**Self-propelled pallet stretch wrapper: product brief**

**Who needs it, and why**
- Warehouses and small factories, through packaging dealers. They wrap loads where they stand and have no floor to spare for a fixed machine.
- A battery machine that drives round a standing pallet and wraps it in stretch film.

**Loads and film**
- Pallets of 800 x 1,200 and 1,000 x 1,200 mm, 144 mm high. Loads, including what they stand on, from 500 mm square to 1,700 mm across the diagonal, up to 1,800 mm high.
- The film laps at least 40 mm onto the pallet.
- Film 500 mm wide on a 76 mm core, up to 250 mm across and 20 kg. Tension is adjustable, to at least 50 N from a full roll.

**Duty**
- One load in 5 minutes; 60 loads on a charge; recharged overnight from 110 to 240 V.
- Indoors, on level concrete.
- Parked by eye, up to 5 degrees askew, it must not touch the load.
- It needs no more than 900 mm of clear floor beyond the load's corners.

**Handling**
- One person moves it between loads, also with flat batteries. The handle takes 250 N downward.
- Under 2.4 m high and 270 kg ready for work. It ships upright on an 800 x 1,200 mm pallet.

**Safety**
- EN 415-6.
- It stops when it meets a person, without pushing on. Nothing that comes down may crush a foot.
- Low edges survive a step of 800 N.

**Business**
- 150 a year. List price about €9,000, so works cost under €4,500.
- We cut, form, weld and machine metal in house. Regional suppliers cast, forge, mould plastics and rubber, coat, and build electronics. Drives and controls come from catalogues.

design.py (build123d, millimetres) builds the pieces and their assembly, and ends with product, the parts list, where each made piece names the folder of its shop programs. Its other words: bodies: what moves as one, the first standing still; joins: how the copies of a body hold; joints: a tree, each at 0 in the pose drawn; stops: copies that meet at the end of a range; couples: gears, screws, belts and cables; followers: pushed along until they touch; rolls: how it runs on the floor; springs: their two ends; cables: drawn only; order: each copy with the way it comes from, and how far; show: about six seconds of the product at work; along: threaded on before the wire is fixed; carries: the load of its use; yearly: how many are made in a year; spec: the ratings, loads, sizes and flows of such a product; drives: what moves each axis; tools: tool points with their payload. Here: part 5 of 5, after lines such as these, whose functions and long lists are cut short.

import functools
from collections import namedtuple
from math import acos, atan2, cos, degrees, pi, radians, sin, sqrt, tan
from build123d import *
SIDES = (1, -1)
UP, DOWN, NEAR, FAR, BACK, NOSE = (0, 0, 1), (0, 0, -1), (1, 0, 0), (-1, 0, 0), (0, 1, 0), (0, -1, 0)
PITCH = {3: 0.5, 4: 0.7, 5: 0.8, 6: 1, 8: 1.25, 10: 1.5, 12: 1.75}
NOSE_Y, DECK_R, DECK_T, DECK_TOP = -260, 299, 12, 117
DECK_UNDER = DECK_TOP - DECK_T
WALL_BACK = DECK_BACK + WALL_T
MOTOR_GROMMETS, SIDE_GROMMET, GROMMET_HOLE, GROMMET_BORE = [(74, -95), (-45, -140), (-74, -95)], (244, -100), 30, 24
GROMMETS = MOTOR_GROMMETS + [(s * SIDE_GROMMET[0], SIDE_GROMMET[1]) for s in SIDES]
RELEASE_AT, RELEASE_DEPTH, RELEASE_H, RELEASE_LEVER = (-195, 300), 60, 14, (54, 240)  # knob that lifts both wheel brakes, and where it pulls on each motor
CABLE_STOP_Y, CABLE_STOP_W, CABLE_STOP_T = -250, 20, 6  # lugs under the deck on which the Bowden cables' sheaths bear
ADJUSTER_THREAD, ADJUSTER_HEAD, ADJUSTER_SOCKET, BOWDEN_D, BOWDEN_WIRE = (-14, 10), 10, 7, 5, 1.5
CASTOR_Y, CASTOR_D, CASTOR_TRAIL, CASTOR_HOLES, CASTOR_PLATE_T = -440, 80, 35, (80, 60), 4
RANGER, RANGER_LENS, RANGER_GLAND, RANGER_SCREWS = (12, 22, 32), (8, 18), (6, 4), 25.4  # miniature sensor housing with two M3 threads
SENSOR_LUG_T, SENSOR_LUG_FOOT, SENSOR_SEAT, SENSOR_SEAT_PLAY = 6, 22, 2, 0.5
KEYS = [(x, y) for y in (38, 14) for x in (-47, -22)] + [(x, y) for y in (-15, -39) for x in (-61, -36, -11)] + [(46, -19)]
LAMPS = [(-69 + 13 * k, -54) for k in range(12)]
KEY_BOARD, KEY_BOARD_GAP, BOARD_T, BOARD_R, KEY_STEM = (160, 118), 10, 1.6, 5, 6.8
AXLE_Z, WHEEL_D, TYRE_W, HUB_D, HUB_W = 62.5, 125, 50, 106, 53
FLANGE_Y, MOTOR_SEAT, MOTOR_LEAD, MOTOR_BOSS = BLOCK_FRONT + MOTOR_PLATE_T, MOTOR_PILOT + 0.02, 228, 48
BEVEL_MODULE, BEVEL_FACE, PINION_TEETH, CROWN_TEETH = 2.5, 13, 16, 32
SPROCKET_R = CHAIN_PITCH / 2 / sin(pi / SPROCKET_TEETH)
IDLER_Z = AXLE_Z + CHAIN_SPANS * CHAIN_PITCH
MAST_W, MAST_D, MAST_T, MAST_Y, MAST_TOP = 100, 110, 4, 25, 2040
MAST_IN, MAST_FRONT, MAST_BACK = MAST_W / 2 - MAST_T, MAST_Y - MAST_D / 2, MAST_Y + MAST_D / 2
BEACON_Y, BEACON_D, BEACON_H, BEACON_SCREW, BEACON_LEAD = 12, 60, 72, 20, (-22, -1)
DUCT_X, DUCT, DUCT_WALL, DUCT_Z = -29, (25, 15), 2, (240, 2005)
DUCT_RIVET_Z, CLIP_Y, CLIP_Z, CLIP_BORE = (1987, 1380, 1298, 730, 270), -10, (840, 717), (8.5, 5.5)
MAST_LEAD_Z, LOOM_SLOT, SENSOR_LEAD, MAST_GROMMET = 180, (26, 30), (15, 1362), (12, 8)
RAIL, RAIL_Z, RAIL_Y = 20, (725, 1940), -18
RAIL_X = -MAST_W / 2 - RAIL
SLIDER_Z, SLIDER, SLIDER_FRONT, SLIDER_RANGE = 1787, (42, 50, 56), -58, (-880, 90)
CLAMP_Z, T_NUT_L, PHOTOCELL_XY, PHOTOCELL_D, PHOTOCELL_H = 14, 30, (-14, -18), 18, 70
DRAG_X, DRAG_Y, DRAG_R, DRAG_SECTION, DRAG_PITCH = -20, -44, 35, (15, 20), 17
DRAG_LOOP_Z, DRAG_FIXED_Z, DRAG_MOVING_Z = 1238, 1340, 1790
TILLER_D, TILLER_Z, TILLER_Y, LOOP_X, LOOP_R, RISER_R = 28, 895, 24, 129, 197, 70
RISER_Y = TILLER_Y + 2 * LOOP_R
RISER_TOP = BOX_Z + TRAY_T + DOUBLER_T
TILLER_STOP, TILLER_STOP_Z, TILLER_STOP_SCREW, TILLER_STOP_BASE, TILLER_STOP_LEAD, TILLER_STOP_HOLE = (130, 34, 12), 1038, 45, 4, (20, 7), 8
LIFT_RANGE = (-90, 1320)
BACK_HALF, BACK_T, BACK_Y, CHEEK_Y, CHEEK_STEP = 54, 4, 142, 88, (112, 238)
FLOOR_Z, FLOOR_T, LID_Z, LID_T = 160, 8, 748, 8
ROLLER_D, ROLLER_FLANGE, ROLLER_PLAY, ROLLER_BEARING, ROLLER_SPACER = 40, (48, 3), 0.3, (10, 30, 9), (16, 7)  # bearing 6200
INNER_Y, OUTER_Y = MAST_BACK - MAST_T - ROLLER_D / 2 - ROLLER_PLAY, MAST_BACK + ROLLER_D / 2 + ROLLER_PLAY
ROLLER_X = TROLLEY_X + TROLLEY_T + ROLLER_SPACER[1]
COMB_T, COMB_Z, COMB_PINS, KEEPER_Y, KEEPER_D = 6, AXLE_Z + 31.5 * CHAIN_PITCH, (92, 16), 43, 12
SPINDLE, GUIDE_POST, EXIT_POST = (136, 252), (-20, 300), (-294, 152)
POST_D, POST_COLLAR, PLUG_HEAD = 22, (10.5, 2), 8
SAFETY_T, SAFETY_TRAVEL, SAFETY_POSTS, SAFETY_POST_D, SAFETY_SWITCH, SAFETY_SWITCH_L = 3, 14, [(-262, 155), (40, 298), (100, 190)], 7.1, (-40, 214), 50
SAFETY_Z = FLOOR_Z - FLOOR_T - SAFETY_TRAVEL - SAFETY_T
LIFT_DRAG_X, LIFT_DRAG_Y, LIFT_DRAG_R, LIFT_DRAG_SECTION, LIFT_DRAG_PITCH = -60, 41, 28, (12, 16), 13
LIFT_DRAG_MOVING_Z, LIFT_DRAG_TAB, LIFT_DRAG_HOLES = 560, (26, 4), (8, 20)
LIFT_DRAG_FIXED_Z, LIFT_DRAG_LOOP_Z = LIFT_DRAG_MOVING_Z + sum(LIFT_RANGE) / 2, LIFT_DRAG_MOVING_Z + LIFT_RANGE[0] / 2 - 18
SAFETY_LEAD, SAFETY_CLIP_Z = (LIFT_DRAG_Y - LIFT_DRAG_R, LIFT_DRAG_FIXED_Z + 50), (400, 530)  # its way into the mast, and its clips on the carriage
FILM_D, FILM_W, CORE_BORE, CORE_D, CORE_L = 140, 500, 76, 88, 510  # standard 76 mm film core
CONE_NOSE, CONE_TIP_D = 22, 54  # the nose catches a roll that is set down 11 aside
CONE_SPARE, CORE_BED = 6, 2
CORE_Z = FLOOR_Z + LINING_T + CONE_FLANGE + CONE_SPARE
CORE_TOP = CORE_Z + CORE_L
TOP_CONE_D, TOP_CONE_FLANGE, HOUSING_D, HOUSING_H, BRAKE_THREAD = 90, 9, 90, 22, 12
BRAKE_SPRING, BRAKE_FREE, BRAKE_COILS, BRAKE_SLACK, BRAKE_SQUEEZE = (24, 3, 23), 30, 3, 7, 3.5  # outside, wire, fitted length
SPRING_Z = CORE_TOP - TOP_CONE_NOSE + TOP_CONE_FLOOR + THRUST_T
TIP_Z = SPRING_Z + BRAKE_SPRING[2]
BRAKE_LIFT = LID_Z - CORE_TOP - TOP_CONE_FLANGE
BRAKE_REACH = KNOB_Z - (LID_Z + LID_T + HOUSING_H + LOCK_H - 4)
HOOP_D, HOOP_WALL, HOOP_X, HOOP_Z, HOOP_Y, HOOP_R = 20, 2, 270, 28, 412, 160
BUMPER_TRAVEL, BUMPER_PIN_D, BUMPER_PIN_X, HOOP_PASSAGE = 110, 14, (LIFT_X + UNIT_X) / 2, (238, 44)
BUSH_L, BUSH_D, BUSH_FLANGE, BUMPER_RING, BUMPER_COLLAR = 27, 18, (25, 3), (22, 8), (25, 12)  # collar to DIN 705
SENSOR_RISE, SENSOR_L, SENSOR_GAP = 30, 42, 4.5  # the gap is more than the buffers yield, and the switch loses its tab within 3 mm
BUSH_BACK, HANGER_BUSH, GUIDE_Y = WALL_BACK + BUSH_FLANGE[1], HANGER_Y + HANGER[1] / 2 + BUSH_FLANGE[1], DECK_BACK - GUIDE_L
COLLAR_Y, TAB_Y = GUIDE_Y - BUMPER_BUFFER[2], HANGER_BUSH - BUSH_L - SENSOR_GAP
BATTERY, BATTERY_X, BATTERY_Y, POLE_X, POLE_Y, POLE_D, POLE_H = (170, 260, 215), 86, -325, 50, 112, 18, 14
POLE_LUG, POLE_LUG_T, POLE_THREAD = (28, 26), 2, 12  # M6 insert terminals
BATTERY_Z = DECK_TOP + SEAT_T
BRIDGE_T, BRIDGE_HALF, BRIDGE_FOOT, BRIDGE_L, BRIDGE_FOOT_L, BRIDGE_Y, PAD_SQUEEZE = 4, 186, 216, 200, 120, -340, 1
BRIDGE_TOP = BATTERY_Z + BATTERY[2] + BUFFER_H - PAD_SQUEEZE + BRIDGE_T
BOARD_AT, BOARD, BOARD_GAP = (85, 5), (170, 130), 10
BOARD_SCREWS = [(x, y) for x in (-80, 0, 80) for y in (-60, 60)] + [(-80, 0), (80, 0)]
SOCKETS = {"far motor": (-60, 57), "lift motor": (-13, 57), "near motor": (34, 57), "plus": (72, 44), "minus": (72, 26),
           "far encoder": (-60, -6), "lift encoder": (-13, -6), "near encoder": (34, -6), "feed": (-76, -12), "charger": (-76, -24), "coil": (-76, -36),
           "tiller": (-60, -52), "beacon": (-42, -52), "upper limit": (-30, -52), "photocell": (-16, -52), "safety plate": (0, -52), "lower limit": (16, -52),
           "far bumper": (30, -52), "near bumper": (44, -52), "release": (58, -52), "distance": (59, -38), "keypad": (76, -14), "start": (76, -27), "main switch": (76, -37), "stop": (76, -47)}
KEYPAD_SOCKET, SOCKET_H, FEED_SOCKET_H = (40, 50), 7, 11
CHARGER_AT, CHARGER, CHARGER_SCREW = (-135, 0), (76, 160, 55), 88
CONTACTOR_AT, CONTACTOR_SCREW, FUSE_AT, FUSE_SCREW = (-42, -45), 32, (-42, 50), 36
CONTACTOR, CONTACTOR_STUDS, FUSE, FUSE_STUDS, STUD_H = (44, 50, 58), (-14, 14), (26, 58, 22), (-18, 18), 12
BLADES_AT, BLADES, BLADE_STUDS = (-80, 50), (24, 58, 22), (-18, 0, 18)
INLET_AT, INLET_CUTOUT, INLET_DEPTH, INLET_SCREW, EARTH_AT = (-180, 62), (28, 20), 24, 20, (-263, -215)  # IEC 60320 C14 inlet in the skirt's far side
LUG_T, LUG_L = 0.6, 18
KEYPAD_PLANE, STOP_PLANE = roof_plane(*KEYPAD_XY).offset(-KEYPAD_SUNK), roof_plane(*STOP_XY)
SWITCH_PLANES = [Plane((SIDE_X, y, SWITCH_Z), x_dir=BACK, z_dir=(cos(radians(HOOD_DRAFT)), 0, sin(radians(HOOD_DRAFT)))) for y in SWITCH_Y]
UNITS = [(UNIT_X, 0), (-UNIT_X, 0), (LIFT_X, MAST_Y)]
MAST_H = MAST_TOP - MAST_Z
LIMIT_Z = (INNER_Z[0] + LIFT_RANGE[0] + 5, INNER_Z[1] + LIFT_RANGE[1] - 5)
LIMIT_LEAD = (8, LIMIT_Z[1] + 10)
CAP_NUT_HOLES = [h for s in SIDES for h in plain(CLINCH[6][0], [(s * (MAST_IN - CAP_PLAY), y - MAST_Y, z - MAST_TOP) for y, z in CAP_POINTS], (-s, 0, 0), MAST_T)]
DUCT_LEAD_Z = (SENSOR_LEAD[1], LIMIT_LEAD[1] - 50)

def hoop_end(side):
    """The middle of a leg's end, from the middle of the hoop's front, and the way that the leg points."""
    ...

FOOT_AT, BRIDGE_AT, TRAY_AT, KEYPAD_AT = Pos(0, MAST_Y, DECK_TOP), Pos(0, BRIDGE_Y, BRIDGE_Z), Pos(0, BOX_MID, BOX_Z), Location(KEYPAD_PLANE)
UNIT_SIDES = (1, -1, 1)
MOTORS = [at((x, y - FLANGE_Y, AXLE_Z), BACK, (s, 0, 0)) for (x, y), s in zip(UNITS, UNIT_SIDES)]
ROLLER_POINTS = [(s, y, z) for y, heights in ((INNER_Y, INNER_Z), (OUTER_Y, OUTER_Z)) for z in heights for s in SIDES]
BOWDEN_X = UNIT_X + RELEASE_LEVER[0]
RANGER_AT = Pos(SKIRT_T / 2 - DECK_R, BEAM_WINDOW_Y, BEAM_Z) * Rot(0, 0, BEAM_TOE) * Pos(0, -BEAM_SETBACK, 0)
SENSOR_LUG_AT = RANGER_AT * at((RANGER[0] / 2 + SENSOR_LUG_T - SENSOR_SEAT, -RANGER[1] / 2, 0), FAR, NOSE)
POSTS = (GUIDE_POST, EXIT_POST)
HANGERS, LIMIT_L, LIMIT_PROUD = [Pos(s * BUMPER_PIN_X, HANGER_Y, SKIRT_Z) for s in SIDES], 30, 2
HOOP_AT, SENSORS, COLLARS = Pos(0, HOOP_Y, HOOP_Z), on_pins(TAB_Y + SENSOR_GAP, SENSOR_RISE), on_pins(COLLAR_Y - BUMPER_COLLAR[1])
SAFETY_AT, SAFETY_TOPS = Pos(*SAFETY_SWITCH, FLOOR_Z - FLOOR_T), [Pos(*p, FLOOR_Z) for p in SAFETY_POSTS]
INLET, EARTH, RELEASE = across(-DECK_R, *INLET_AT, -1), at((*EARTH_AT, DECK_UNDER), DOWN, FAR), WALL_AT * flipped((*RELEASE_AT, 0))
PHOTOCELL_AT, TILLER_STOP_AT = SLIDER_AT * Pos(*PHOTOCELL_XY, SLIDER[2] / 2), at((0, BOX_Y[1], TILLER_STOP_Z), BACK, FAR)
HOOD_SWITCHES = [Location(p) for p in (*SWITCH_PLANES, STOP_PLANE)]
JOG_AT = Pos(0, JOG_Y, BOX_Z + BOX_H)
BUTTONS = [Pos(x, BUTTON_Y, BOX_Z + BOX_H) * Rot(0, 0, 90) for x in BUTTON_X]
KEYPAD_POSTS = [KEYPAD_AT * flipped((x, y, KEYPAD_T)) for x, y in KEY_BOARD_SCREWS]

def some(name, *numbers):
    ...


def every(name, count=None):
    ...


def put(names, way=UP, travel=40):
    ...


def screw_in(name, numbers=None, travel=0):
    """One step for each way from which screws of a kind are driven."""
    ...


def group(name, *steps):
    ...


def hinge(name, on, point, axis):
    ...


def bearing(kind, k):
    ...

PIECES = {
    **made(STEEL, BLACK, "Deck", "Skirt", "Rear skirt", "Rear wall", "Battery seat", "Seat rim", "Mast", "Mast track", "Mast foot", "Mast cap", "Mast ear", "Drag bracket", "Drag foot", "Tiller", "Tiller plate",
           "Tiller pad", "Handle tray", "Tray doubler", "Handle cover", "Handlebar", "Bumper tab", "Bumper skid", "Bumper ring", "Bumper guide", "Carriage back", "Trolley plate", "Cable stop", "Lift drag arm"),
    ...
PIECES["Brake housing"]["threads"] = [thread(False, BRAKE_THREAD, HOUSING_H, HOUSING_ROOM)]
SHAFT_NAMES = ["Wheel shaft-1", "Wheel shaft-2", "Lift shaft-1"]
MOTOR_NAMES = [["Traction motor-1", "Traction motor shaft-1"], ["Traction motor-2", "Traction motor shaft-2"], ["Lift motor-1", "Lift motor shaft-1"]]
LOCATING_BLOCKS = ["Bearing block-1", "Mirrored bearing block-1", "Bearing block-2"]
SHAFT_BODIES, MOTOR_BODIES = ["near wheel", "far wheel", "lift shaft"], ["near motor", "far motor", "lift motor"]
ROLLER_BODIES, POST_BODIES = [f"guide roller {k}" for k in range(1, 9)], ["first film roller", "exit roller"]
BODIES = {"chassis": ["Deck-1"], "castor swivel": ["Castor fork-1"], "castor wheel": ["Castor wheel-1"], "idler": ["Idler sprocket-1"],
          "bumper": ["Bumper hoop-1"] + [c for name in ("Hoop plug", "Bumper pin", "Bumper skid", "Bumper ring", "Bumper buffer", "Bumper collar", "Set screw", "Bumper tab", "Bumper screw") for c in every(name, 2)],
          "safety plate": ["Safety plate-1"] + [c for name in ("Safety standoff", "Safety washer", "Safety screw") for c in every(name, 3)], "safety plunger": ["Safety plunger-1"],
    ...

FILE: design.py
JOINS = [["Skirt-1", "Deck-1", "weld"], ["Rear wall-1", "Deck-1", "weld"], ["Sensor lug-1", "Deck-1", "weld"], ["Mast-1", "Mast foot-1", "weld"],  # MIG fillets
         ["Tiller-1", "Tiller plate-1", "weld"], ["Handle tray-1", "Tiller-1", "weld"], ["Handlebar-1", "Handle tray-1", "weld"],
         ["Tiller pad-1", "Mast-1", "weld"], ["Tray doubler-1", "Tiller-1", "weld"], ["Tray doubler-1", "Handle tray-1", "weld"],
         ["Carriage floor-1", "Carriage back-1", "weld"], ["Carriage lid-1", "Carriage back-1", "weld"],
         ["Brake lining-1", "Carriage floor-1", "glue"],
         ["Film roll-1", "Lower cone-1", "rests"],  # the brake's spring wedges its core on the taper
         ["Display window-1", "Keypad panel-1", "glue"]]

JOINS += [[c, "Keypad panel-1", "glue"] for c in every("Keypad key", len(KEYS)) + ["Large key-1"]]
# Standoffs, cap nuts and cover nuts are clinched in, and grommets spring in
JOINS += [[c, "Keypad panel-1", "press"] for c in every("Light pipe", len(LAMPS)) + every("Keypad standoff", len(KEYPAD_POSTS))]
JOINS += [[c, "Deck-1", "press"] for c in every("Grommet", len(GROMMETS))] + [["Tiller grommet-1", "Tiller-1", "press"]]
JOINS += [[c, "Mast-1", "press"] for c in every("Mast grommet", 3) + ["Loom grommet-1"]] + [[c, "Mast cap-1", "press"] for c in every("Cap nut", len(CAP_NUT_HOLES))]
JOINS += [[c, "Safety plate-1", "press"] for c in every("Safety standoff", 3)] + [[c, "Handle cover-1", "press"] for c in every("Cover nut", 2)]
# These are screwed, with a thread locker that a key undoes, because they turn, shake or are set
JOINS += [["Brake rod-1", c, "glue"] for c in ("Brake tip-1", "Brake knob-1")] + [["Stub screw-1", "Carriage floor-1", "glue"]] + [[c, "Idler axle-1", "glue"] for c in every("Tension screw")]
JOINS += [[f"Shaft screw-{k + 1}", SHAFT_NAMES[k % 3], "glue"] for k in range(6)] + [[f"Pinion screw-{k}", names[1], "glue"] for k, names in enumerate(MOTOR_NAMES, 1)]
JOINS += [[f"{row} roller screw-{k + 1}", f"Trolley plate-{k % 2 + 1}", "glue"] for row in ("Inner", "Outer") for k in range(4)] + [[f"Bumper screw-{k}", f"Bumper pin-{k}", "glue"] for k in (1, 2)]
JOINTS = [{"name": "lift", "type": "slide", "on": "chassis", "moves": "carriage", "at": [0, INNER_Y, COMB_Z], "axis": list(UP), "range": list(LIFT_RANGE)},
          hinge("idler", "chassis", (0, MAST_Y, IDLER_Z), NEAR),
          hinge("castor swivel", "chassis", (0, CASTOR_Y, DECK_UNDER), UP),
          hinge("castor wheel", "castor swivel", (0, CASTOR_Y - CASTOR_TRAIL, CASTOR_D / 2), NEAR),
          hinge("film spindle", "carriage", (*SPINDLE, CORE_Z), UP),
          {"name": "brake screw", "type": "screw", "on": "carriage", "moves": "brake screw", "at": [*SPINDLE, LID_Z], "axis": list(UP), "pitch": PITCH[BRAKE_THREAD],
           "range": [0, round(360 * BRAKE_LIFT / PITCH[BRAKE_THREAD])], "after": {"brake lock": 180}, "holds_by": ["Lock nut-1", "Brake housing-1"]},
          {"name": "brake lock", "type": "screw", "on": "brake screw", "moves": "brake lock", "at": [*SPINDLE, LID_Z], "axis": list(UP), "pitch": PITCH[BRAKE_THREAD],
           "range": [0, round(360 * BRAKE_REACH / PITCH[BRAKE_THREAD])]},
          {"name": "upper cone", "type": "turn-slide", "on": "brake screw", "moves": "upper cone", "at": [*SPINDLE, CORE_TOP], "axis": list(UP),
           "range": {"slide": [-BRAKE_SLACK, BRAKE_SQUEEZE], "turn": [-1440, 1440]}, "after": {"brake lock": 180, "brake screw": 1800}},  # it turns without end
          {"name": "bumper", "type": "slide", "on": "chassis", "moves": "bumper", "at": [0, BUSH_BACK, HOOP_Z], "axis": list(NOSE), "range": [0, BUMPER_TRAVEL]},
          *[{"name": name, "type": "slide", "on": "carriage", "moves": name, "at": [*SAFETY_SWITCH, SAFETY_Z], "axis": list(UP), "range": [0, SAFETY_TRAVEL], **words}
            for name, words in (("safety plate", {"holds_by": "load"}), ("safety plunger", {}))],
          {"name": "photocell slider", "type": "slide", "on": "chassis", "moves": "photocell slider", "at": [RAIL_X, RAIL_Y, SLIDER_Z], "axis": list(UP),
           "range": list(SLIDER_RANGE), "after": {"slider clamp": 180}, "holds_by": ["Slot nut-1", "Sensor rail-1"]},
          {"name": "slider clamp", "type": "screw", "on": "photocell slider", "moves": "slider clamp", "at": [RAIL_X, RAIL_Y, SLIDER_Z + CLAMP_Z], "axis": list(FAR),
           "pitch": PITCH[6], "range": [0, 2160], "comes_out": True}]
COUPLES = [{"follows": "idler", "drive": "lift shaft", "between": ["Idler sprocket-1", "Drive sprocket-1"], "belt": "Lift chain-1"},
           {"follows": "lift shaft", "drive": "lift", "ratio": degrees(1 / SPROCKET_R), "between": ["Drive sprocket-1", "Chain comb-1"], "belt": "Lift chain-1"}]
ORDER = [put("Deck-1"), put("Sensor lug-1", DOWN, 10), put("Skirt-1", DOWN), put("Rear wall-1", BACK), put(every("Bumper guide", 2), NOSE, 10), put(every("Cable stop", 2) + every("Rear skirt", 2), DOWN, 10),
         put(every("Grommet", len(GROMMETS)), UP, 20), put(every("Bumper bush", 2), BACK, 35),
         {"put": ["Distance sensor-1"], "path": [[round(v, 4) + 0 for v in Plane(SENSOR_LUG_AT).z_dir * (SENSOR_SEAT + 0.5)], [0, 0, -80]]}, *screw_in("Sensor screw")]

for k, ((x, y), side, shaft_name, motor) in enumerate(zip(UNITS, UNIT_SIDES, SHAFT_NAMES, MOTOR_NAMES), 1):
    outward, inward, is_wheel = (side, 0, 0), (-side, 0, 0), k < 3
    blocks, retainers = [LOCATING_BLOCKS[k - 1], f"Floating block-{k}"], (2 * k - 1, 2 * k)
    BODIES[SHAFT_BODIES[k - 1]] = [shaft_name, f"Bevel wheel-{k}", f"Wheel shim-{k}"] + ([f"Wheel hub-{k}", f"Tyre-{k}"] if is_wheel else ["Drive sprocket-1"]) + [
        c for name in ("Shaft bearing inner ring", "Shaft spacer", "Shaft key", "End washer", "Shaft screw") for c in some(name, k, k + 3)]
    BODIES[MOTOR_BODIES[k - 1]] = [motor[1], f"Bevel pinion-{k}", f"Pinion shim-{k}", f"Motor key-{k}", f"Pinion washer-{k}", f"Pinion screw-{k}"]
    JOINTS += [hinge(SHAFT_BODIES[k - 1], "chassis", (x, y, AXLE_Z), NEAR), hinge(MOTOR_BODIES[k - 1], "chassis", (x, y - FLANGE_Y, AXLE_Z), BACK)]
    COUPLES += [{"follows": MOTOR_BODIES[k - 1], "drive": SHAFT_BODIES[k - 1], "ratio": side * CROWN_TEETH / PINION_TEETH, "between": [f"Bevel pinion-{k}", f"Bevel wheel-{k}"]}]
    dowels = some("Dowel", 2 * k - 1, 2 * k)
    JOINS += [[f"Shaft bearing outer ring-{k}", blocks[0], "press"]]
    for number, seat, dowel in zip((k, k + 3), blocks, dowels):
        JOINS += [[f"Shaft bearing inner ring-{number}", shaft_name, "press"], [dowel, seat, "press"]]
    four = range(4 * k - 3, 4 * k + 1)
    ORDER += [group(f"outer block {k}", put(blocks[0]), put(bearing("Shaft", k), outward, 20), put(dowels[0], NOSE, 15),
                    put(some("Retainer washer", *retainers), outward, 5), *screw_in("Retainer screw", retainers)),
              group(f"inner block {k}", put(blocks[1]), put(bearing("Shaft", k + 3), inward, 20), put(dowels[1], NOSE, 15)),
              group(f"motor {k}", put(motor), put(f"Motor plate-{k}", BACK, 45), *screw_in("Motor screw", four), put(f"Pinion shim-{k}", BACK, 35),
                    {"put": [f"Motor key-{k}"], "path": [[4 * side, 0, 0], [0, 35, 0]]}, put(f"Bevel pinion-{k}", BACK, 35), put(f"Pinion washer-{k}", BACK, 10), *screw_in("Pinion screw", [k])),
              group(f"drive {k}", put(shaft_name), put(f"Shaft key-{k}", BACK, 10), put(f"Bevel wheel-{k}", outward, 100), put(f"Wheel shim-{k}", outward, 80), put(f"Shaft spacer-{k}", outward, 80),
                    *([] if is_wheel else [put("Shaft key-6", BACK, 10), put("Drive sprocket-1", inward, 60), put("Shaft spacer-6", inward, 30)]),
                    put(f"@outer block {k}", outward, 80), put(f"@inner block {k}", inward, 30), put(f"End washer-{k}", inward, 5), *screw_in("Shaft screw", [k]),
                    *([] if is_wheel else [put("End washer-6", outward, 5), *screw_in("Shaft screw", [6])]),
                    put(f"@motor {k}", NOSE, 50), *screw_in("Plate screw", four)),
              put(f"@drive {k}", DOWN, 110), *screw_in("Block screw", four), put(f"Gear pan-{k}", DOWN, 100), *screw_in("Pan screw", four)]
    if is_wheel:
        JOINS += [[f"Tyre-{k}", f"Wheel hub-{k}", "glue"], [f"Bumper guide-{k}", "Rear wall-1", "weld"], [f"Bumper bush-{k}", f"Bumper guide-{k}", "press"], [f"Bumper pin-{k}", "Bumper hoop-1", "weld"],
                  [f"Bumper ring-{k}", f"Bumper pin-{k}", "weld"], [f"Hoop plug-{k}", "Bumper hoop-1", "press"], [f"Bumper bush-{k + 2}", f"Bumper hanger-{k}", "press"],
                  [f"Bumper skid-{k}", f"Bumper pin-{k}", "weld"], [f"Cable stop-{k}", "Deck-1", "weld"], [f"Rear skirt-{k}", "Deck-1", "weld"], [f"Trolley plate-{k}", "Carriage back-1", "weld"],
                  [f"Mast track-{k}", "Mast-1", "weld"],  # stitches of 30 in every 150, the two sides in turn
                  [f"Grip-{k}", "Handlebar-1", "press"], [f"Bumper buffer-{k}", f"Bumper pin-{k}", "press"]]
        ORDER += [put(f"Shaft spacer-{k + 3}", outward, 50), put(f"Shaft key-{k + 3}", BACK, 10), group(f"wheel {k}", put(f"Wheel hub-{k}"), put(f"Tyre-{k}", outward, 55)),
                  put(f"@wheel {k}", outward, 60), put(f"End washer-{k + 3}", outward, 20), *screw_in("Shaft screw", [k + 3]),
                  group(f"adjuster {k}", put(f"Cable adjuster-{k}"), put(f"Adjuster nut-{k}", NOSE, 20)), put(f"@adjuster {k}", BACK, 20)]

ORDER += [group("bumper", put("Bumper hoop-1"), put(every("Bumper pin", 2), NOSE, 20), put(every("Bumper ring", 2), NOSE, 385), put(every("Bumper skid", 2), DOWN, 10),
                *[put(f"Hoop plug-{k}", hoop_end(s)[1], 15) for k, s in enumerate(SIDES, 1)]),
          put("@bumper", BACK, 275), put(every("Bumper buffer", 2), NOSE, 245), put(every("Bumper collar", 2), NOSE, 230), put(every("Set screw", 2), DOWN, 10),
          put(every("Bumper spring", 2), NOSE, 220),
          *[group(f"hanger {k}", put(f"Bumper hanger-{k}"), put(f"Bumper bush-{k + 2}", BACK, 30), put(f"Bumper switch-{k}", BACK, 45), put(f"Switch nut-{k}", BACK, 25)) for k in (1, 2)],
          *[{"put": [f"@hanger {k}"], "path": [[0, -50, 0], [0, 0, -100]]} for k in (1, 2)],
          *screw_in("Hanger screw"), put(every("Bumper tab", 2), NOSE, 10), *screw_in("Bumper screw")]

CARRIAGE_STEPS = [put("Carriage back-1"), put(every("Trolley plate", 2), NOSE, 60), put("Carriage floor-1", DOWN), put("Carriage lid-1", UP),
                  put(some("Cable clip", 3, 4), BACK, 10), *screw_in("Clip screw", [3, 4]), put("Lift drag arm-1", FAR, 10), *screw_in("Arm screw"),
                  put("Chain comb-1", NOSE, 80), put(every("Comb spacer", 4) + ["Keeper sleeve-1"], NOSE, 80), put(every("Comb pin", 3), NEAR, 50), put(every("Comb clip", 3), NOSE, 15)]
for k, (side, y, z) in enumerate(ROLLER_POINTS, 1):
    name, outward, inward = ROLLER_BODIES[k - 1], (side, 0, 0), (-side, 0, 0)
    BODIES[name] = [f"Guide roller-{k}", f"Roller bearing outer ring-{k}"]
    JOINTS += [hinge(name, "carriage", (side * ROLLER_X, y, z), NEAR)]
    JOINS += [[f"Roller bearing outer ring-{k}", f"Guide roller-{k}", "press"]]
    ORDER += [group(name, put(f"Guide roller-{k}"), put(bearing("Roller", k), inward, 20), put(f"Roller spacer-{k}", inward, 10))]
    CARRIAGE_STEPS += ([put("@" + name, NOSE, 70), put(f"Roller sleeve-{k - 4}", outward, 25), *screw_in("Outer roller screw", [k - 4])] if k > 4
                       else [put("@" + name, outward, 30), *screw_in("Inner roller screw", [k])])
for k, (name, post) in enumerate(zip(POST_BODIES, POSTS), 1):
    BODIES[name] = [f"Film roller-{k}"] + some("Roller plug", k, k + 2) + some("Plug bearing outer ring", k, k + 2)
    JOINTS += [hinge(name, "carriage", (*post, FLOOR_Z), UP)]
    steps = [put(f"Film roller-{k}"), put(f"Roller axle-{k}", UP, LID_Z - FLOOR_Z)]
    for n, way in ((k, DOWN), (k + 2, UP)):
        JOINS += [[f"Roller plug-{n}", f"Film roller-{k}", "glue"], [f"Plug bearing outer ring-{n}", f"Roller plug-{n}", "press"],
                  [f"Plug bearing inner ring-{n}", f"Roller axle-{k}", "glue"]]  # retaining compound
        steps += [put(f"Roller plug-{n}", way, 30), put(bearing("Plug", n), way, 12), put(f"Roller collar-{n}", way, 5)]
    ORDER += [group(name, *steps)]
    CARRIAGE_STEPS += [put("@" + name, FAR, 50), *screw_in("Lower axle screw", [k]), *screw_in("Upper axle screw", [k])]

KEYPAD_OUT, KEYPAD_IN = tuple(KEYPAD_PLANE.z_dir), tuple(-KEYPAD_PLANE.z_dir)
ORDER += [
    put(["Castor plate-1", "Castor fork-1", "Castor wheel-1"], DOWN, 110), put(every("Castor washer", 4), DOWN, 110), *screw_in("Castor screw", travel=110),
    put("Nose band-1", NOSE, 60), *screw_in("Band screw"), put(some("Band nut", 1, 2, 3, 4), FAR, 12), put(some("Band nut", 5, 6, 7, 8), NEAR, 12),
    put(every("Hood pillar", 4), BACK, 10), put("Mains inlet-1", FAR, 30), *screw_in("Inlet screw"), put("Earth lock washer-1", DOWN, 5), put("Earth lug-1", DOWN, 5), *screw_in("Earth screw"),
    put(["Brake release-1", "Release knob-1"], BACK, RELEASE_DEPTH + 5), put("Button nut-5", NOSE, RELEASE_DEPTH),
    group("mast", put("Mast-1"), put(every("Mast track", 2), BACK, 10), put("Mast foot-1", DOWN), put("Tiller pad-1", NEAR, 10),
          put(some("Buffer", 1, 2), UP, MAST_H), put("Cable duct-1", UP, MAST_H), put(every("Duct rivet", len(DUCT_RIVET_Z)), NOSE, 10),
          put(every("Cable clip", 2), UP, MAST_H), *screw_in("Clip screw", [1, 2]), put(some("Mast grommet", 1, 3), FAR, 10), put(["Mast grommet-2", "Loom grommet-1"], NOSE, 10),
          put(every("Limit switch", 2), FAR, 10), put(some("Switch nut", 3, 4), FAR, 40)),
    put("@mast", UP, 30), *screw_in("Foot screw"),
    group("brake tip", put("Brake tip-1"), put("Brake spring-1", DOWN, 50), put("Thrust bearing-1", DOWN, 25), put("Upper cone-1", DOWN, 50), put("Tip clip-1", FAR, 15)),
    group("safety plate", put("Safety plate-1"), put(every("Safety standoff", 3), DOWN, 30)),
    group("carriage", *CARRIAGE_STEPS, put("Brake lining-1", UP, 10), put("Cone stub-1", UP, 10), put("Lower cone-1", UP, 30), put("End washer-7", UP, 20), *screw_in("Stub screw"),
          put("Brake housing-1"), *screw_in("Housing screw"), put(["Safety switch-1", "Safety plunger-1"], UP, 30), put("Switch nut-5", UP, 50),
          put("@safety plate", DOWN, 30), *[{"put": every(name, 3), "path": [[0, 0, 60], [0, 200, 0]]} for name in ("Safety washer", "Safety screw")]),
    put("@carriage", UP, MAST_H),
    group("idler", put("Idler axle-1"), put(["Idler sprocket-1", "Idler inner ring-1"], NEAR, 55), put("Idler circlip-1", NEAR, 45)),
    group("mast head", put("Mast cap-1"), put(some("Cap nut", 1, 2, 3), FAR, 5), put(some("Cap nut", 4, 5, 6), NEAR, 5),
          put(some("Short buffer", 1, 2), DOWN, 10), put(["Beacon base-1", "Beacon lens-1"], UP, 10), *screw_in("Beacon screw"),
          put("@idler", DOWN, 60), *screw_in("Tension screw")),
    put("@mast head", UP, 110), *screw_in("Cap screw"), put("Mast ear-1", NEAR, 10), put("Mast ear-2", FAR, 10), *screw_in("Ear screw"),
    {"put": ["Lift chain-1"], "in_place": "threaded"},  # laid in the comb before the carriage goes in, and closed here
    put(["Lift drag chain-1", "Lift drag end-1"], FAR, 30), *screw_in("Lift drag screw"), *screw_in("Arm end screw"),
    put("Sensor rail-1", FAR), *screw_in("Rail screw", [1, 3]),
    group("photocell", put("Photocell-1"), put("Photocell nut-1", DOWN, 20)),
    group("slider", put("Slider-1"), put("Slot nut-1", NEAR, 10), put("Clamp screw-1", FAR, 70), put("@photocell", UP, 15), put("Drag bracket-1", NOSE, 20), *screw_in("Bracket screw")),
    put("@slider", UP, 200), *screw_in("Rail screw", [2]),
    group("drag chain", put(["Drag chain-1", "Drag end-1"]), put("Drag foot-1", NEAR, 10), *screw_in("Drag link screw")),
    put("@drag chain", DOWN, 170), *screw_in("Drag foot screw"), *screw_in("Drag end screw"),
    group("handle cover", put("Handle cover-1"), put(every("Cover nut", 2), NOSE, 5),
          put(["Jog switch-1", "Jog stick-1"] + every("Travel button", 4), UP, 45), put(["Ring nut-4"] + every("Button nut", 4), DOWN, 45),
          put("Tiller stop-1", BACK, 10), *screw_in("Tiller stop screw")),
    group("tiller", put("Tiller-1"), put("Tiller plate-1", FAR, 10), put("Handle tray-1", UP, 10), put("Tray doubler-1", UP, 60), put("Handlebar-1", NEAR, 280), put("Grip-1", NEAR, 135), put("Grip-2", FAR, 135),
          put("Tiller grommet-1", UP, 10), put("@handle cover", UP, 60), *screw_in("Cover screw")),
    put("@tiller", NEAR, 20), *screw_in("Tiller screw"),
    put(some("Buffer", 3, 4, 5), UP, 15), put("Battery seat-1"), put("Seat rim-1"), *screw_in("Seat screw"), put(every("Battery", 2), UP, 60),
    group("electrics", put("Bridge-1"), put(some("Short buffer", 3, 4, 5, 6), DOWN, 10), put(["Charger-1", "Contactor-1", "Main fuse-1", "Fuse block-1"] + every("Board pillar", len(BOARD_SCREWS)), UP, 10),
          *screw_in("Gear screw"), put("Control board-1"), *screw_in("Board screw")),
    put(every("Pole lug", 4), UP, 20), *screw_in("Pole screw"), put("@electrics", UP, 240), *screw_in("Bridge screw"),
    group("keypad", put("Keypad panel-1"), put(every("Keypad standoff", len(KEYPAD_POSTS)), KEYPAD_OUT, 15),
          put(every("Keypad key", len(KEYS)) + ["Large key-1"] + every("Light pipe", len(LAMPS)), KEYPAD_OUT, 10),
          put("Display window-1", KEYPAD_IN, 15), put("Keypad board-1", KEYPAD_IN, 15), *screw_in("Key board screw")),
    group("hood", put("Hood-1"), put("@keypad", KEYPAD_OUT, 30), *screw_in("Keypad screw"), put(every("Keypad washer", 4), KEYPAD_IN, 10),
          put(every("Keypad nut", 4), KEYPAD_IN, 10),
          put(["Start button-1", "Start cap-1"], tuple(SWITCH_PLANES[0].z_dir), 45), put("Main switch-1", tuple(SWITCH_PLANES[1].z_dir), 45),
          put(some("Ring nut", 1, 2), tuple(-SWITCH_PLANES[0].z_dir), 45), put("Emergency stop-1", tuple(STOP_PLANE.z_dir), 45), put("Ring nut-3", tuple(-STOP_PLANE.z_dir), 45)),
    {"put": ["@hood"], "path": [[0, 0, 140], [0, -720, 0]]}, put(every("Hood washer", 4), BACK, 5), *screw_in("Hood screw"),
    {"put": ["Film roll-1"], "path": [[0, 0, CONE_NOSE - CONE_SPARE + 1], [250, 0, 0]]}, {"put": ["@brake tip"], "path": [[0, 0, 40], [150, 0, 0]]},
    put("Brake rod-1", UP, 95), put("Lock nut-1", UP, 85), put("Brake knob-1", UP, 25),
]


def cable(d, colour, *points, body="chassis", radius=0):
    """A cable along a polyline, each corner bent at four diameters or the radius given."""
    path = [Vector(*p) for p in points]
    ways = [(b - a).normalized() for a, b in zip(path, path[1:])]
    stations = [(path[0], ways[0])]
    for corner, before, after in zip(path[1:], ways, ways[1:]):
        reach = (radius or 4 * d) * tan(radians(before.get_angle(after)) / 2)
        stations += [(corner - before * reach, before), (corner + after * reach, after)]
    stations += [(path[-1], ways[-1])]
    stations = [s for s, last in zip(stations, [None] + stations) if not last or (s[0] - last[0]).dot(s[1]) > 0.5]
    return {"d": d, "finish": f"{colour} rubber", "through": [[body, [round(v, 1) for v in p], [round(v, 3) + 0 for v in way]] for p, way in stations]}


def spliced(*runs):
    return {**runs[0], "through": [station for run in runs for station in run["through"]]}


def socket(name, above=SOCKET_H):
    return BOARD_AT[0] + SOCKETS[name][0], BRIDGE_Y + BOARD_AT[1] + SOCKETS[name][1], BOARD_TOP + above


def drop(end, z):
    """The last two points of a cable that comes down on its terminal from the height z."""
    return (*end[:2], z), end


def arch(d, colour, start, end, z, radius=0):
    return cable(d, colour, *drop(start, z)[::-1], *drop(end, z), radius=radius)


def out_of_mast(x, y, name, z, top):
    """From a lane in the mast through the opening at its foot, and up to a socket of the board."""
    lane = x + MAST_LEAD_SHIFT * (1 if x < 0 else -1.6)
    return (x, y, DUCT_Z[0] - 8), (lane, y, MAST_LEAD_Z + 26), (lane, y, z), (lane, LOOM_Y, z), (lane, LOOM_Y, top), *drop(socket(name), top)


def behind(place, depth):
    return tuple((place * Pos(0, 0, -depth)).position)


def service_loop(d, start, name, layer, side=1):
    """A lead from the hood with a metre of length, so that the hood can stand beside the machine while it is plugged in. It lies over the electrics."""
    z, x, (rear, front) = SERVICE_Z + 6 * layer, SERVICE_X, SERVICE_Y
    turns = [(x, rear), (-x, rear)] if side > 0 else [(x, rear + 25), (x, BRIDGE_Y + 60), (-x, BRIDGE_Y + 60)]
    return cable(d, "grey", *start, *[(*p, z) for p in turns], (-x, front, z), *drop(socket(name), z))


# Cable ways
BOARD_TOP, LOOM_Y, MAST_LEAD_SHIFT = BRIDGE_TOP + BOARD_GAP + BOARD_T, -66, 14
DUCT_Y, LANES = MAST_FRONT + MAST_T + DUCT[1] / 2, (DUCT_X - 3, DUCT_X + 1, DUCT_X + 6, DUCT_X - 7)
SERVICE_X, SERVICE_Y, SERVICE_Z, BOWDEN_R, BOWDEN_Z = 120, (-190, -430), 528, 40, 170
POLE_TOP, POLES_Y = BATTERY_Z + BATTERY[2] + POLE_LUG[1], BATTERY_Y + POLE_Y + POLE_LUG[0] / 2
PLUS, MINUS = [(s * (BATTERY_X + POLE_X), POLES_Y, POLE_TOP) for s in (-1, 1)]
FUSE_IN, FUSE_OUT = [(FUSE_AT[0], BRIDGE_Y + FUSE_AT[1] + y, BRIDGE_TOP + FUSE[2] + STUD_H) for y in FUSE_STUDS[::-1]]
FEED_STUD, COMMON_STUD, CHARGE_STUD = [(BLADES_AT[0], BRIDGE_Y + BLADES_AT[1] + y, BRIDGE_TOP + BLADES[2] + STUD_H) for y in BLADE_STUDS]
CONTACT_IN, CONTACT_OUT = [(CONTACTOR_AT[0], BRIDGE_Y + CONTACTOR_AT[1] + y, BRIDGE_TOP + CONTACTOR[2] + STUD_H) for y in CONTACTOR_STUDS[::-1]]
CHARGER_BACK, CHARGER_SIDE, INLET_BACK = BRIDGE_Y + CHARGER_AT[1] + CHARGER[1] / 2, CHARGER_AT[0] + CHARGER[0] / 2, INLET_DEPTH - DECK_R
LUG_END, MAINS_X = (EARTH_AT[0], EARTH_AT[1] + LUG_L, DECK_UNDER - LUG_T - 2), -SIDE_GROMMET[0] - 8
SAFETY_LANE, SAFETY_LOW, SAFETY_TOP = (SAFETY_SWITCH[0], BACK_Y + CLIP_BORE[1]), FLOOR_Z + 70, LIFT_DRAG_MOVING_Z + 30
LIFT_DRAG_LEGS = [(LIFT_DRAG_X, LIFT_DRAG_Y + s * LIFT_DRAG_R) for s in SIDES]
LIFT_DRAG_BENDS = [(*leg, LIFT_DRAG_LOOP_Z) for leg in LIFT_DRAG_LEGS]
LIMIT_X, CLIP_X, CLIP_LANE = LIMIT_PROUD - MAST_IN - LIMIT_L, MAST_IN - CLIP_BORE[1], CLIP_Y + CLIP_BORE[0]
PHOTOCELL_TOP = (RAIL_X + PHOTOCELL_XY[0], RAIL_Y + PHOTOCELL_XY[1], SLIDER_Z + SLIDER[2] / 2 + PHOTOCELL_H)
PHOTOCELL_LOOP = (PHOTOCELL_TOP[0] - 14, PHOTOCELL_TOP[1] - 20, PHOTOCELL_TOP[2] - 35)
DRAG_UP, DRAG_DOWN, KEYPAD_PLUG = DRAG_X - DRAG_R, DRAG_X + DRAG_R, KEYPAD_AT * Pos(*KEYPAD_SOCKET, -KEY_BOARD_GAP - BOARD_T)
RANGER_LEAD = [tuple((RANGER_AT * Pos(0, y, RANGER[2] / 2 + up)).position) for y, up in ((-RANGER[1] / 2, RANGER_GLAND[1]), (-RANGER[1] / 2, 15), (12, 15))]
RANGER_LANE = (-SIDE_GROMMET[0], SIDE_GROMMET[1] + 9)
BOX_ENDS, STOP_LEAD = sorted([behind(JOG_AT, 40)] + [behind(place, 28) for place in BUTTONS]), behind(TILLER_STOP_AT * Pos(*TILLER_STOP_LEAD, 0), 3)

CABLES = [
    cable(7, "black", *[(s * (BATTERY_X - POLE_X - POLE_LUG[0] / 2), POLES_Y, POLE_TOP - 8) for s in SIDES]),  # series link
    arch(7, "red", PLUS, FUSE_IN, 450), arch(7, "red", FUSE_OUT, CONTACT_IN, 485), arch(7, "red", CONTACT_OUT, socket("plus", 6), 518),
    cable(7, "black", MINUS, (*MINUS[:2], 430), (180, BRIDGE_Y + 78, 430), *drop(socket("minus", 6), 430), radius=24),
    cable(5, "red", (FUSE_OUT[0] - 5.4, FUSE_OUT[1] + 2.6, FUSE_OUT[2] - 5), (COMMON_STUD[0] + 5.4, COMMON_STUD[1] - 2.6, COMMON_STUD[2] - 5)), arch(3, "red", FEED_STUD, socket("feed", FEED_SOCKET_H), 423),
    cable(4, "grey", (CONTACTOR_AT[0] + CONTACTOR[0] / 2, socket("coil")[1], 417), *drop(socket("coil"), 417)),
    cable(7, "black", (INLET_BACK, *INLET_AT), (MAINS_X, *INLET_AT), (MAINS_X, SIDE_GROMMET[1], INLET_AT[1]), (MAINS_X, SIDE_GROMMET[1], 145), (-158, -160, 145), (-158, -160, 405),
          (-158, CHARGER_BACK, 405), radius=21),  # mains
    cable(3, "green", (INLET_BACK, INLET_AT[0] + 8, INLET_AT[1] + 5), (EARTH_AT[0], INLET_AT[0] + 8, INLET_AT[1] + 5), (EARTH_AT[0], INLET_AT[0] + 8, LUG_END[2]), LUG_END, radius=10),
    cable(3.5, "red", (CHARGER_SIDE, CHARGE_STUD[1], 423), *drop(CHARGE_STUD, 423)),
    cable(3.5, "black", (-120, CHARGER_BACK, 410), (-120, CHARGER_BACK + 22, 410), (170, CHARGER_BACK + 22, 410), (170, POLES_Y, POLE_TOP - 8), (MINUS[0] + POLE_LUG[0] / 2, POLES_Y, POLE_TOP - 8)),
    cable(3, "grey", (CHARGER_SIDE, BRIDGE_Y - 3, 409), (-16, BRIDGE_Y - 3, 409), *drop(socket("charger"), 409)),
    cable(3, "grey", behind(RELEASE * Pos(0, -4, 0), RELEASE_DEPTH), (RELEASE_AT[0], 10, RELEASE_AT[1] + 4), (RELEASE_AT[0], 10, 476), *drop(socket("release"), 476)),
    cable(3, "black", *RANGER_LEAD, (RANGER_LEAD[2][0], RANGER_LANE[1], RANGER_LEAD[2][2]), *drop((*RANGER_LANE, RANGER_LEAD[2][2]), 490)[::-1], *drop(socket("distance"), 490), radius=10),
    spliced(cable(3, "black", *drop(behind(SAFETY_AT, -SAFETY_SWITCH_L), SAFETY_LOW)[::-1], (*SAFETY_LANE, SAFETY_LOW), (*SAFETY_LANE, SAFETY_TOP), (LIFT_DRAG_X, SAFETY_LANE[1], SAFETY_TOP),
                  *drop((*LIFT_DRAG_LEGS[0], LIFT_DRAG_MOVING_Z + 5), SAFETY_TOP), body="carriage", radius=9),
            cable(3, "black", *drop(LIFT_DRAG_BENDS[0], LIFT_DRAG_LOOP_Z - LIFT_DRAG_R)[::-1], *drop(LIFT_DRAG_BENDS[1], LIFT_DRAG_LOOP_Z - LIFT_DRAG_R), radius=LIFT_DRAG_R),
            cable(3, "black", (*LIFT_DRAG_LEGS[1], LIFT_DRAG_FIXED_Z), (LIFT_DRAG_X, *SAFETY_LEAD), (LANES[3], *SAFETY_LEAD), (LANES[3], DUCT_Y - 2, SAFETY_LEAD[1]),
                  *out_of_mast(LANES[3], DUCT_Y - 2, "safety plate", MAST_LEAD_Z + 2, 480), radius=9)),
    cable(3, "black", (*BEACON_LEAD, MAST_TOP), (*BEACON_LEAD, MAST_TOP - 11), (LANES[1], DUCT_Y, DUCT_Z[1] + 7), *out_of_mast(LANES[1], DUCT_Y, "beacon", MAST_LEAD_Z + 2, 456)),

    cable(3, "black", (LIMIT_X, INNER_Y, LIMIT_Z[1]), (LIMIT_X - 14, INNER_Y, LIMIT_Z[1]), (LIMIT_X - 14, *LIMIT_LEAD), (LANES[0], *LIMIT_LEAD), (LANES[0], LIMIT_LEAD[0], DUCT_LEAD_Z[1] + 2),
          (LANES[0], DUCT_Y, DUCT_LEAD_Z[1] + 2), *out_of_mast(LANES[0], DUCT_Y, "upper limit", MAST_LEAD_Z + 2, 460)),
    cable(3, "black", (LIMIT_X, INNER_Y, LIMIT_Z[0]), (-120, INNER_Y, LIMIT_Z[0]), (-120, LOOM_Y, LIMIT_Z[0]), (-120, LOOM_Y, 468), *drop(socket("lower limit"), 468)),
    spliced(cable(3, "grey", *drop(PHOTOCELL_TOP, PHOTOCELL_TOP[2] + 16)[::-1], *drop(PHOTOCELL_LOOP, PHOTOCELL_TOP[2] + 16),
                  *drop((DRAG_UP, DRAG_Y, DRAG_MOVING_Z + 5), DRAG_MOVING_Z + 30), body="photocell slider"),
            cable(3, "grey", (DRAG_UP, DRAG_Y, DRAG_LOOP_Z), (DRAG_UP, DRAG_Y, DRAG_LOOP_Z - DRAG_R), *drop((DRAG_DOWN, DRAG_Y, DRAG_LOOP_Z), DRAG_LOOP_Z - DRAG_R), radius=DRAG_R),
            cable(3, "grey", (DRAG_DOWN, DRAG_Y, DRAG_FIXED_Z), (DRAG_DOWN, DRAG_Y, SENSOR_LEAD[1]), (SENSOR_LEAD[0], DUCT_Y - 2, SENSOR_LEAD[1]), (LANES[2], DUCT_Y - 2, SENSOR_LEAD[1]),
                  *out_of_mast(LANES[2], DUCT_Y - 2, "photocell", MAST_LEAD_Z + 2, 464), radius=9)),
    spliced(cable(5, "grey", (0, RISER_Y, BOX_ENDS[2][2]), (0, RISER_Y, TILLER_Z), (LOOP_X - 10, RISER_Y, TILLER_Z), radius=RISER_R),
            cable(5, "grey", (LOOP_X, RISER_Y, TILLER_Z), (LOOP_X + LOOP_R, RISER_Y, TILLER_Z), (LOOP_X + LOOP_R, TILLER_Y, TILLER_Z), (LOOP_X, TILLER_Y, TILLER_Z), radius=LOOP_R),
            cable(5, "grey", (LOOP_X - 10, TILLER_Y, TILLER_Z), (CLIP_X - 2, TILLER_Y, TILLER_Z), (CLIP_X, CLIP_LANE, CLIP_Z[0] + 20), *out_of_mast(CLIP_X, CLIP_LANE, "tiller", MAST_LEAD_Z, 450))),
    *[arch(2, "grey", (a[0] + 3, *a[1:]), (b[0] - 3, *b[1:]), RISER_TOP + 4, 6) for a, b in zip(BOX_ENDS, BOX_ENDS[1:])],
    *[cable(2, "grey", (x, *STOP_LEAD[1:]), (x, y, STOP_LEAD[2]), (x, y, RISER_TOP + 4), *drop((-5, y, BOX_ENDS[2][2]), RISER_TOP + 4), radius=6)
      for x, y in ((STOP_LEAD[0] + 1.5 * s, RISER_Y - 1.5 * s) for s in SIDES)],
    service_loop(5, (behind(KEYPAD_PLUG, SOCKET_H), behind(KEYPAD_PLUG, 45)), "keypad", 0),
    *[service_loop(4, (behind(place, 42), behind(place, 66)), name, k) for k, place, name in zip((1, 2), HOOD_SWITCHES, ("start", "main switch"))],
    service_loop(4, (behind(HOOD_SWITCHES[2], 42), behind(HOOD_SWITCHES[2], 66)), "stop", 3, -1),
]
for name, place, (gx, gy), side in zip(("near", "lift", "far"), (MOTORS[0], MOTORS[2], MOTORS[1]), MOTOR_GROMMETS, (1, 1, -1)):
    x, y, z = (place * Pos(-MOTOR_BOSS, 0, -MOTOR_LEAD)).position
    power, signal, top = gx - 5 * side, gx + 5 * side, 433
    CABLES += [cable(7, "black", (x, y, z - 4), (power, y, z - 4), (power, gy - 3, z - 4), (power, gy - 3, top), *drop(socket(f"{name} motor", 16), top)),
               cable(5, "grey", (x, y, z + 4), (signal, y, z + 4), (signal, gy - 3, z + 4), (signal, gy - 3, top + 8), *drop(socket(f"{name} encoder"), top + 8))]
for name, place, (gx, gy), top in zip(("near bumper", "far bumper"), SENSORS, MOTOR_GROMMETS[::2], (445, 472)):
    x, y, z = behind(place, -SENSOR_L)
    CABLES += [cable(3, "black", (x, y, z), (x, y + 16, z), (x, y + 16, z + 30), (gx, gy + 8, z + 30), (gx, gy + 8, top), *drop(socket(name), top))]
for side, y in zip(SIDES, (-122, -10)):  # Bowden cables: the sheath ends in its adjuster, and the wire goes on to the brake's lever
    x, lane, gy = RELEASE_AT[0] + 3 * side, side * BOWDEN_X, SIDE_GROMMET[1]
    ferrule = (lane, CABLE_STOP_Y + ADJUSTER_THREAD[1] + ADJUSTER_HEAD - ADJUSTER_SOCKET, AXLE_Z)
    CABLES += [cable(BOWDEN_D, "black", (x, WALL_BACK - RELEASE_DEPTH, RELEASE_AT[1]), (x, y, RELEASE_AT[1]), (x, y, BOWDEN_Z), (lane, gy, BOWDEN_Z), (lane, gy, AXLE_Z), ferrule, radius=BOWDEN_R),
               {**cable(BOWDEN_WIRE, "grey", ferrule, (lane, -FLANGE_Y - RELEASE_LEVER[1] - 10, AXLE_Z)), "finish": "steel"}]


def wrapping(run, lift, seconds):
    """The robot has gone a length and paid out as much film, with the carriage at a height."""
    roll, post, guide = (round(degrees(2 * way / d)) for way, d in ((run, FILM_D), (run, POST_D), (lift, ROLLER_D)))
    guides = {name: -guide if y == INNER_Y else guide for name, (_, y, _) in zip(ROLLER_BODIES, ROLLER_POINTS)}
    return {"move": {"roll": run, "lift": lift, "film spindle": roll, "upper cone.turn": roll, **dict.fromkeys(POST_BODIES, post), **guides}, "seconds": seconds}


product = {
    "name": "Self-propelled pallet stretch wrapper",
    "yearly": 150,
    "pieces": PIECES,
    "bodies": BODIES,
    "joins": JOINS,
    "joints": JOINTS,
    "couples": COUPLES,
    "stops": [{"joint": "lift", "at": LIFT_RANGE[0], "between": ["Trolley plate-1", "Buffer-1"]}, {"joint": "lift", "at": LIFT_RANGE[1], "between": ["Trolley plate-1", "Short buffer-1"]},
              {"joint": "bumper", "at": 0, "between": ["Bumper buffer-1", "Bumper guide-1"]}, {"joint": "bumper", "at": BUMPER_TRAVEL, "between": ["Bumper ring-1", "Bumper bush-1"]},
              {"joint": "safety plate", "at": 0, "between": ["Safety washer-1", "Carriage floor-1"]},
              {"joint": "safety plate", "at": SAFETY_TRAVEL, "between": ["Safety plate-1", "Carriage floor-1"]},
              {"joint": "photocell slider", "at": SLIDER_RANGE[0], "between": ["Slot nut-1", "Rail screw-1"]},
              {"joint": "photocell slider", "at": SLIDER_RANGE[1], "between": ["Slot nut-1", "Rail screw-2"]}],
    "followers": [{"joint": "safety plunger", "between": ["Safety plunger-1", "Safety plate-1"], "toward": -1}],
    "springs": [{"copy": f"Bumper spring-{k}", "from": ["chassis", [s * BUMPER_PIN_X, HANGER_BUSH, HOOP_Z]], "to": ["bumper", [s * BUMPER_PIN_X, COLLAR_Y - BUMPER_COLLAR[1], HOOP_Z]]}
                for k, s in enumerate(SIDES, 1)]
    + [{"copy": "Brake spring-1", "from": ["brake screw", [*SPINDLE, TIP_Z]], "to": ["upper cone", [*SPINDLE, SPRING_Z]]}],
    "rolls": {"along": list(BACK), "wheels": [["near wheel", "Tyre-1"], ["far wheel", "Tyre-2"], ["castor wheel", "Castor wheel-1"]]},
    # Film brake: up to 300 N of spring and the roll's weight on cork (0.4) at a mean radius of 40 pull the film with 60 N from a full roll and 110 N at the core.
    # Past the spring's travel the knob locks the roll between the carriage's floor and lid, which are equally thick for that.
    # Wheels: 0.64 N m x 16.8 x 2 at 80% is 17 N m. The controller keeps them to 30 m/min, of the 35 that the motors could reach, and limits the current to 18 N m, as the castor lifts at 18.8 with a full roll at the top.
    # The two brakes of 0.5 N m stop 252 kg and both armatures, which count as 133 kg more, at 1.6 m/s2, or 1.9 with the gears' friction; the castor lifts at 2.4.
    # So 3 mm to trip, 10 of delay and 66 to 78 of braking lie within the bumper's 110.
    # Lift: the planetary head's 11 N m x 2 on the sprocket's 30.5 mm radius, at 4.5 A; the overload trip ends it at 8.4 A, which is 20.5 N m on the head.
    "drives": [{"joint": "near wheel", "by": MOTOR_NAMES[0], "rated": 17, "peak": 18, "speed": 458, "brake": True},
               {"joint": "far wheel", "by": MOTOR_NAMES[1], "rated": 17, "peak": 18, "speed": 458, "brake": True},
               {"joint": "lift", "by": MOTOR_NAMES[2], "rated": 650, "peak": 1200, "speed": 85, "brake": True}],
    "tools": [{"on": "Carriage floor-1", "at": [*SPINDLE, CORE_Z + CORE_L / 2], "payload_kg": 20}],
    "order": ORDER,
    "carries": [{"on": ["Lower cone-1"], "newtons": 200}],
    # It follows the pallet without touching it. The program gives the circle's radius, half the load's diagonal and 400 more, and the distance sensor its centre:
    # the beam looks ahead just outside the corners, and where a corner block cuts it, the controller moves the centre that way and trims the ratio of the wheel speeds.
    # A cycle begins with a turn on the spot, 15 degrees away and back until the beam meets the first corner; if it finds none, the robot doesn't start.
    # In a cycle, 3 A more on the wheels than they drew a second before, or 150 N, counts as a collision and opens the permit switch.
    "show": [wrapping(900, LIFT_RANGE[1], 3.5), wrapping(1700, 0, 3)],
    "spec": {"size": [600, 1000, 2100], "grams": 230000, "volts": 24,
             # The hoop's pins carry 300 N until their skids land, and the floor takes the rest of a step.
             "loads": [{"on": c, "newtons": newtons, "way": list(DOWN)} for c, newtons in (("Handlebar-1", 250), ("Bumper hoop-1", 300))]},
    # Rails
    #   24 V, 30 A: two 12 V 75 Ah gel batteries in series, shrouded terminals, main fuse, contactor, the board's studs; 10 mm2. Feeds the bridges only.
    #   24 V, 2 A: from behind the main fuse through the block's 5 A fuse, the board's 3 A fuse and the main switch. Feeds beacon, sensors, the 5 V converter and the stop chain.
    #   Stop chain, 1.5 A: from that rail through the hood's stop button, the tiller's, the brake release's contact, the charger's and the board's permit switch.
    #     It alone feeds the contactor's coil and the three brakes, so any break in it cuts the bridges and lets the brakes fall in, without the controller.
    #   5 V, 1 A: converter on the board. Feeds the controller, the encoders and the keypad.
    #   110-240 V, 3 A: inlet to charger, with an earth wire to its own lug; the charger gives 28.8 V, 10 A through the block's 15 A fuse.
    # Loads and inputs
    #   Near and far motor, 11 A rated and 12 A peak, lift motor, 4.5 A and 8.4 A: each a synchronous MOSFET bridge for 13 A with gate drivers, an XT60 plug and 2 x 2.5 mm2 through a deck grommet.
    #     Each has a shunt and an amplifier, by which the controller holds the current within 4%, and a comparator that opens the permit switch at a peak of 14 A, the lift's at 8.4.
    #   Three brakes, 0.4 A, and three encoders: a low-side switch with a fast clamp and two inputs each, by a six-core cable beside the motor's.
    #   Two bumper and two lift limit switches: an input and a three-core lead each.
    #   Distance sensor, 24 V 40 mA: a measuring input for its 4-20 mA, which also finds a broken lead, and three cores through the far side's grommet, with a plug of its own kind.
    #   Safety switch: a measuring input, which also finds a short, and two cores, by the drag chain and the duct.
    #   Start button, main switch, hood's stop button and brake release: a lead each. Each of the nine two-core leads has a plug that fits its own socket only.
    #   A pressed bumper or a lifted safety plate, or a break in their leads, opens the permit switch without the controller.
    #   Only the held reverse button bridges the bumper, and only the jog stick held up bridges the safety plate, so the machine can be backed off.
    #   Beacon: low-side switch, lead in the duct. Travel buttons, jog switch and tiller's stop button: nine cores through the tiller. Keypad: serial line, four cores.
    "cables": CABLES,
}
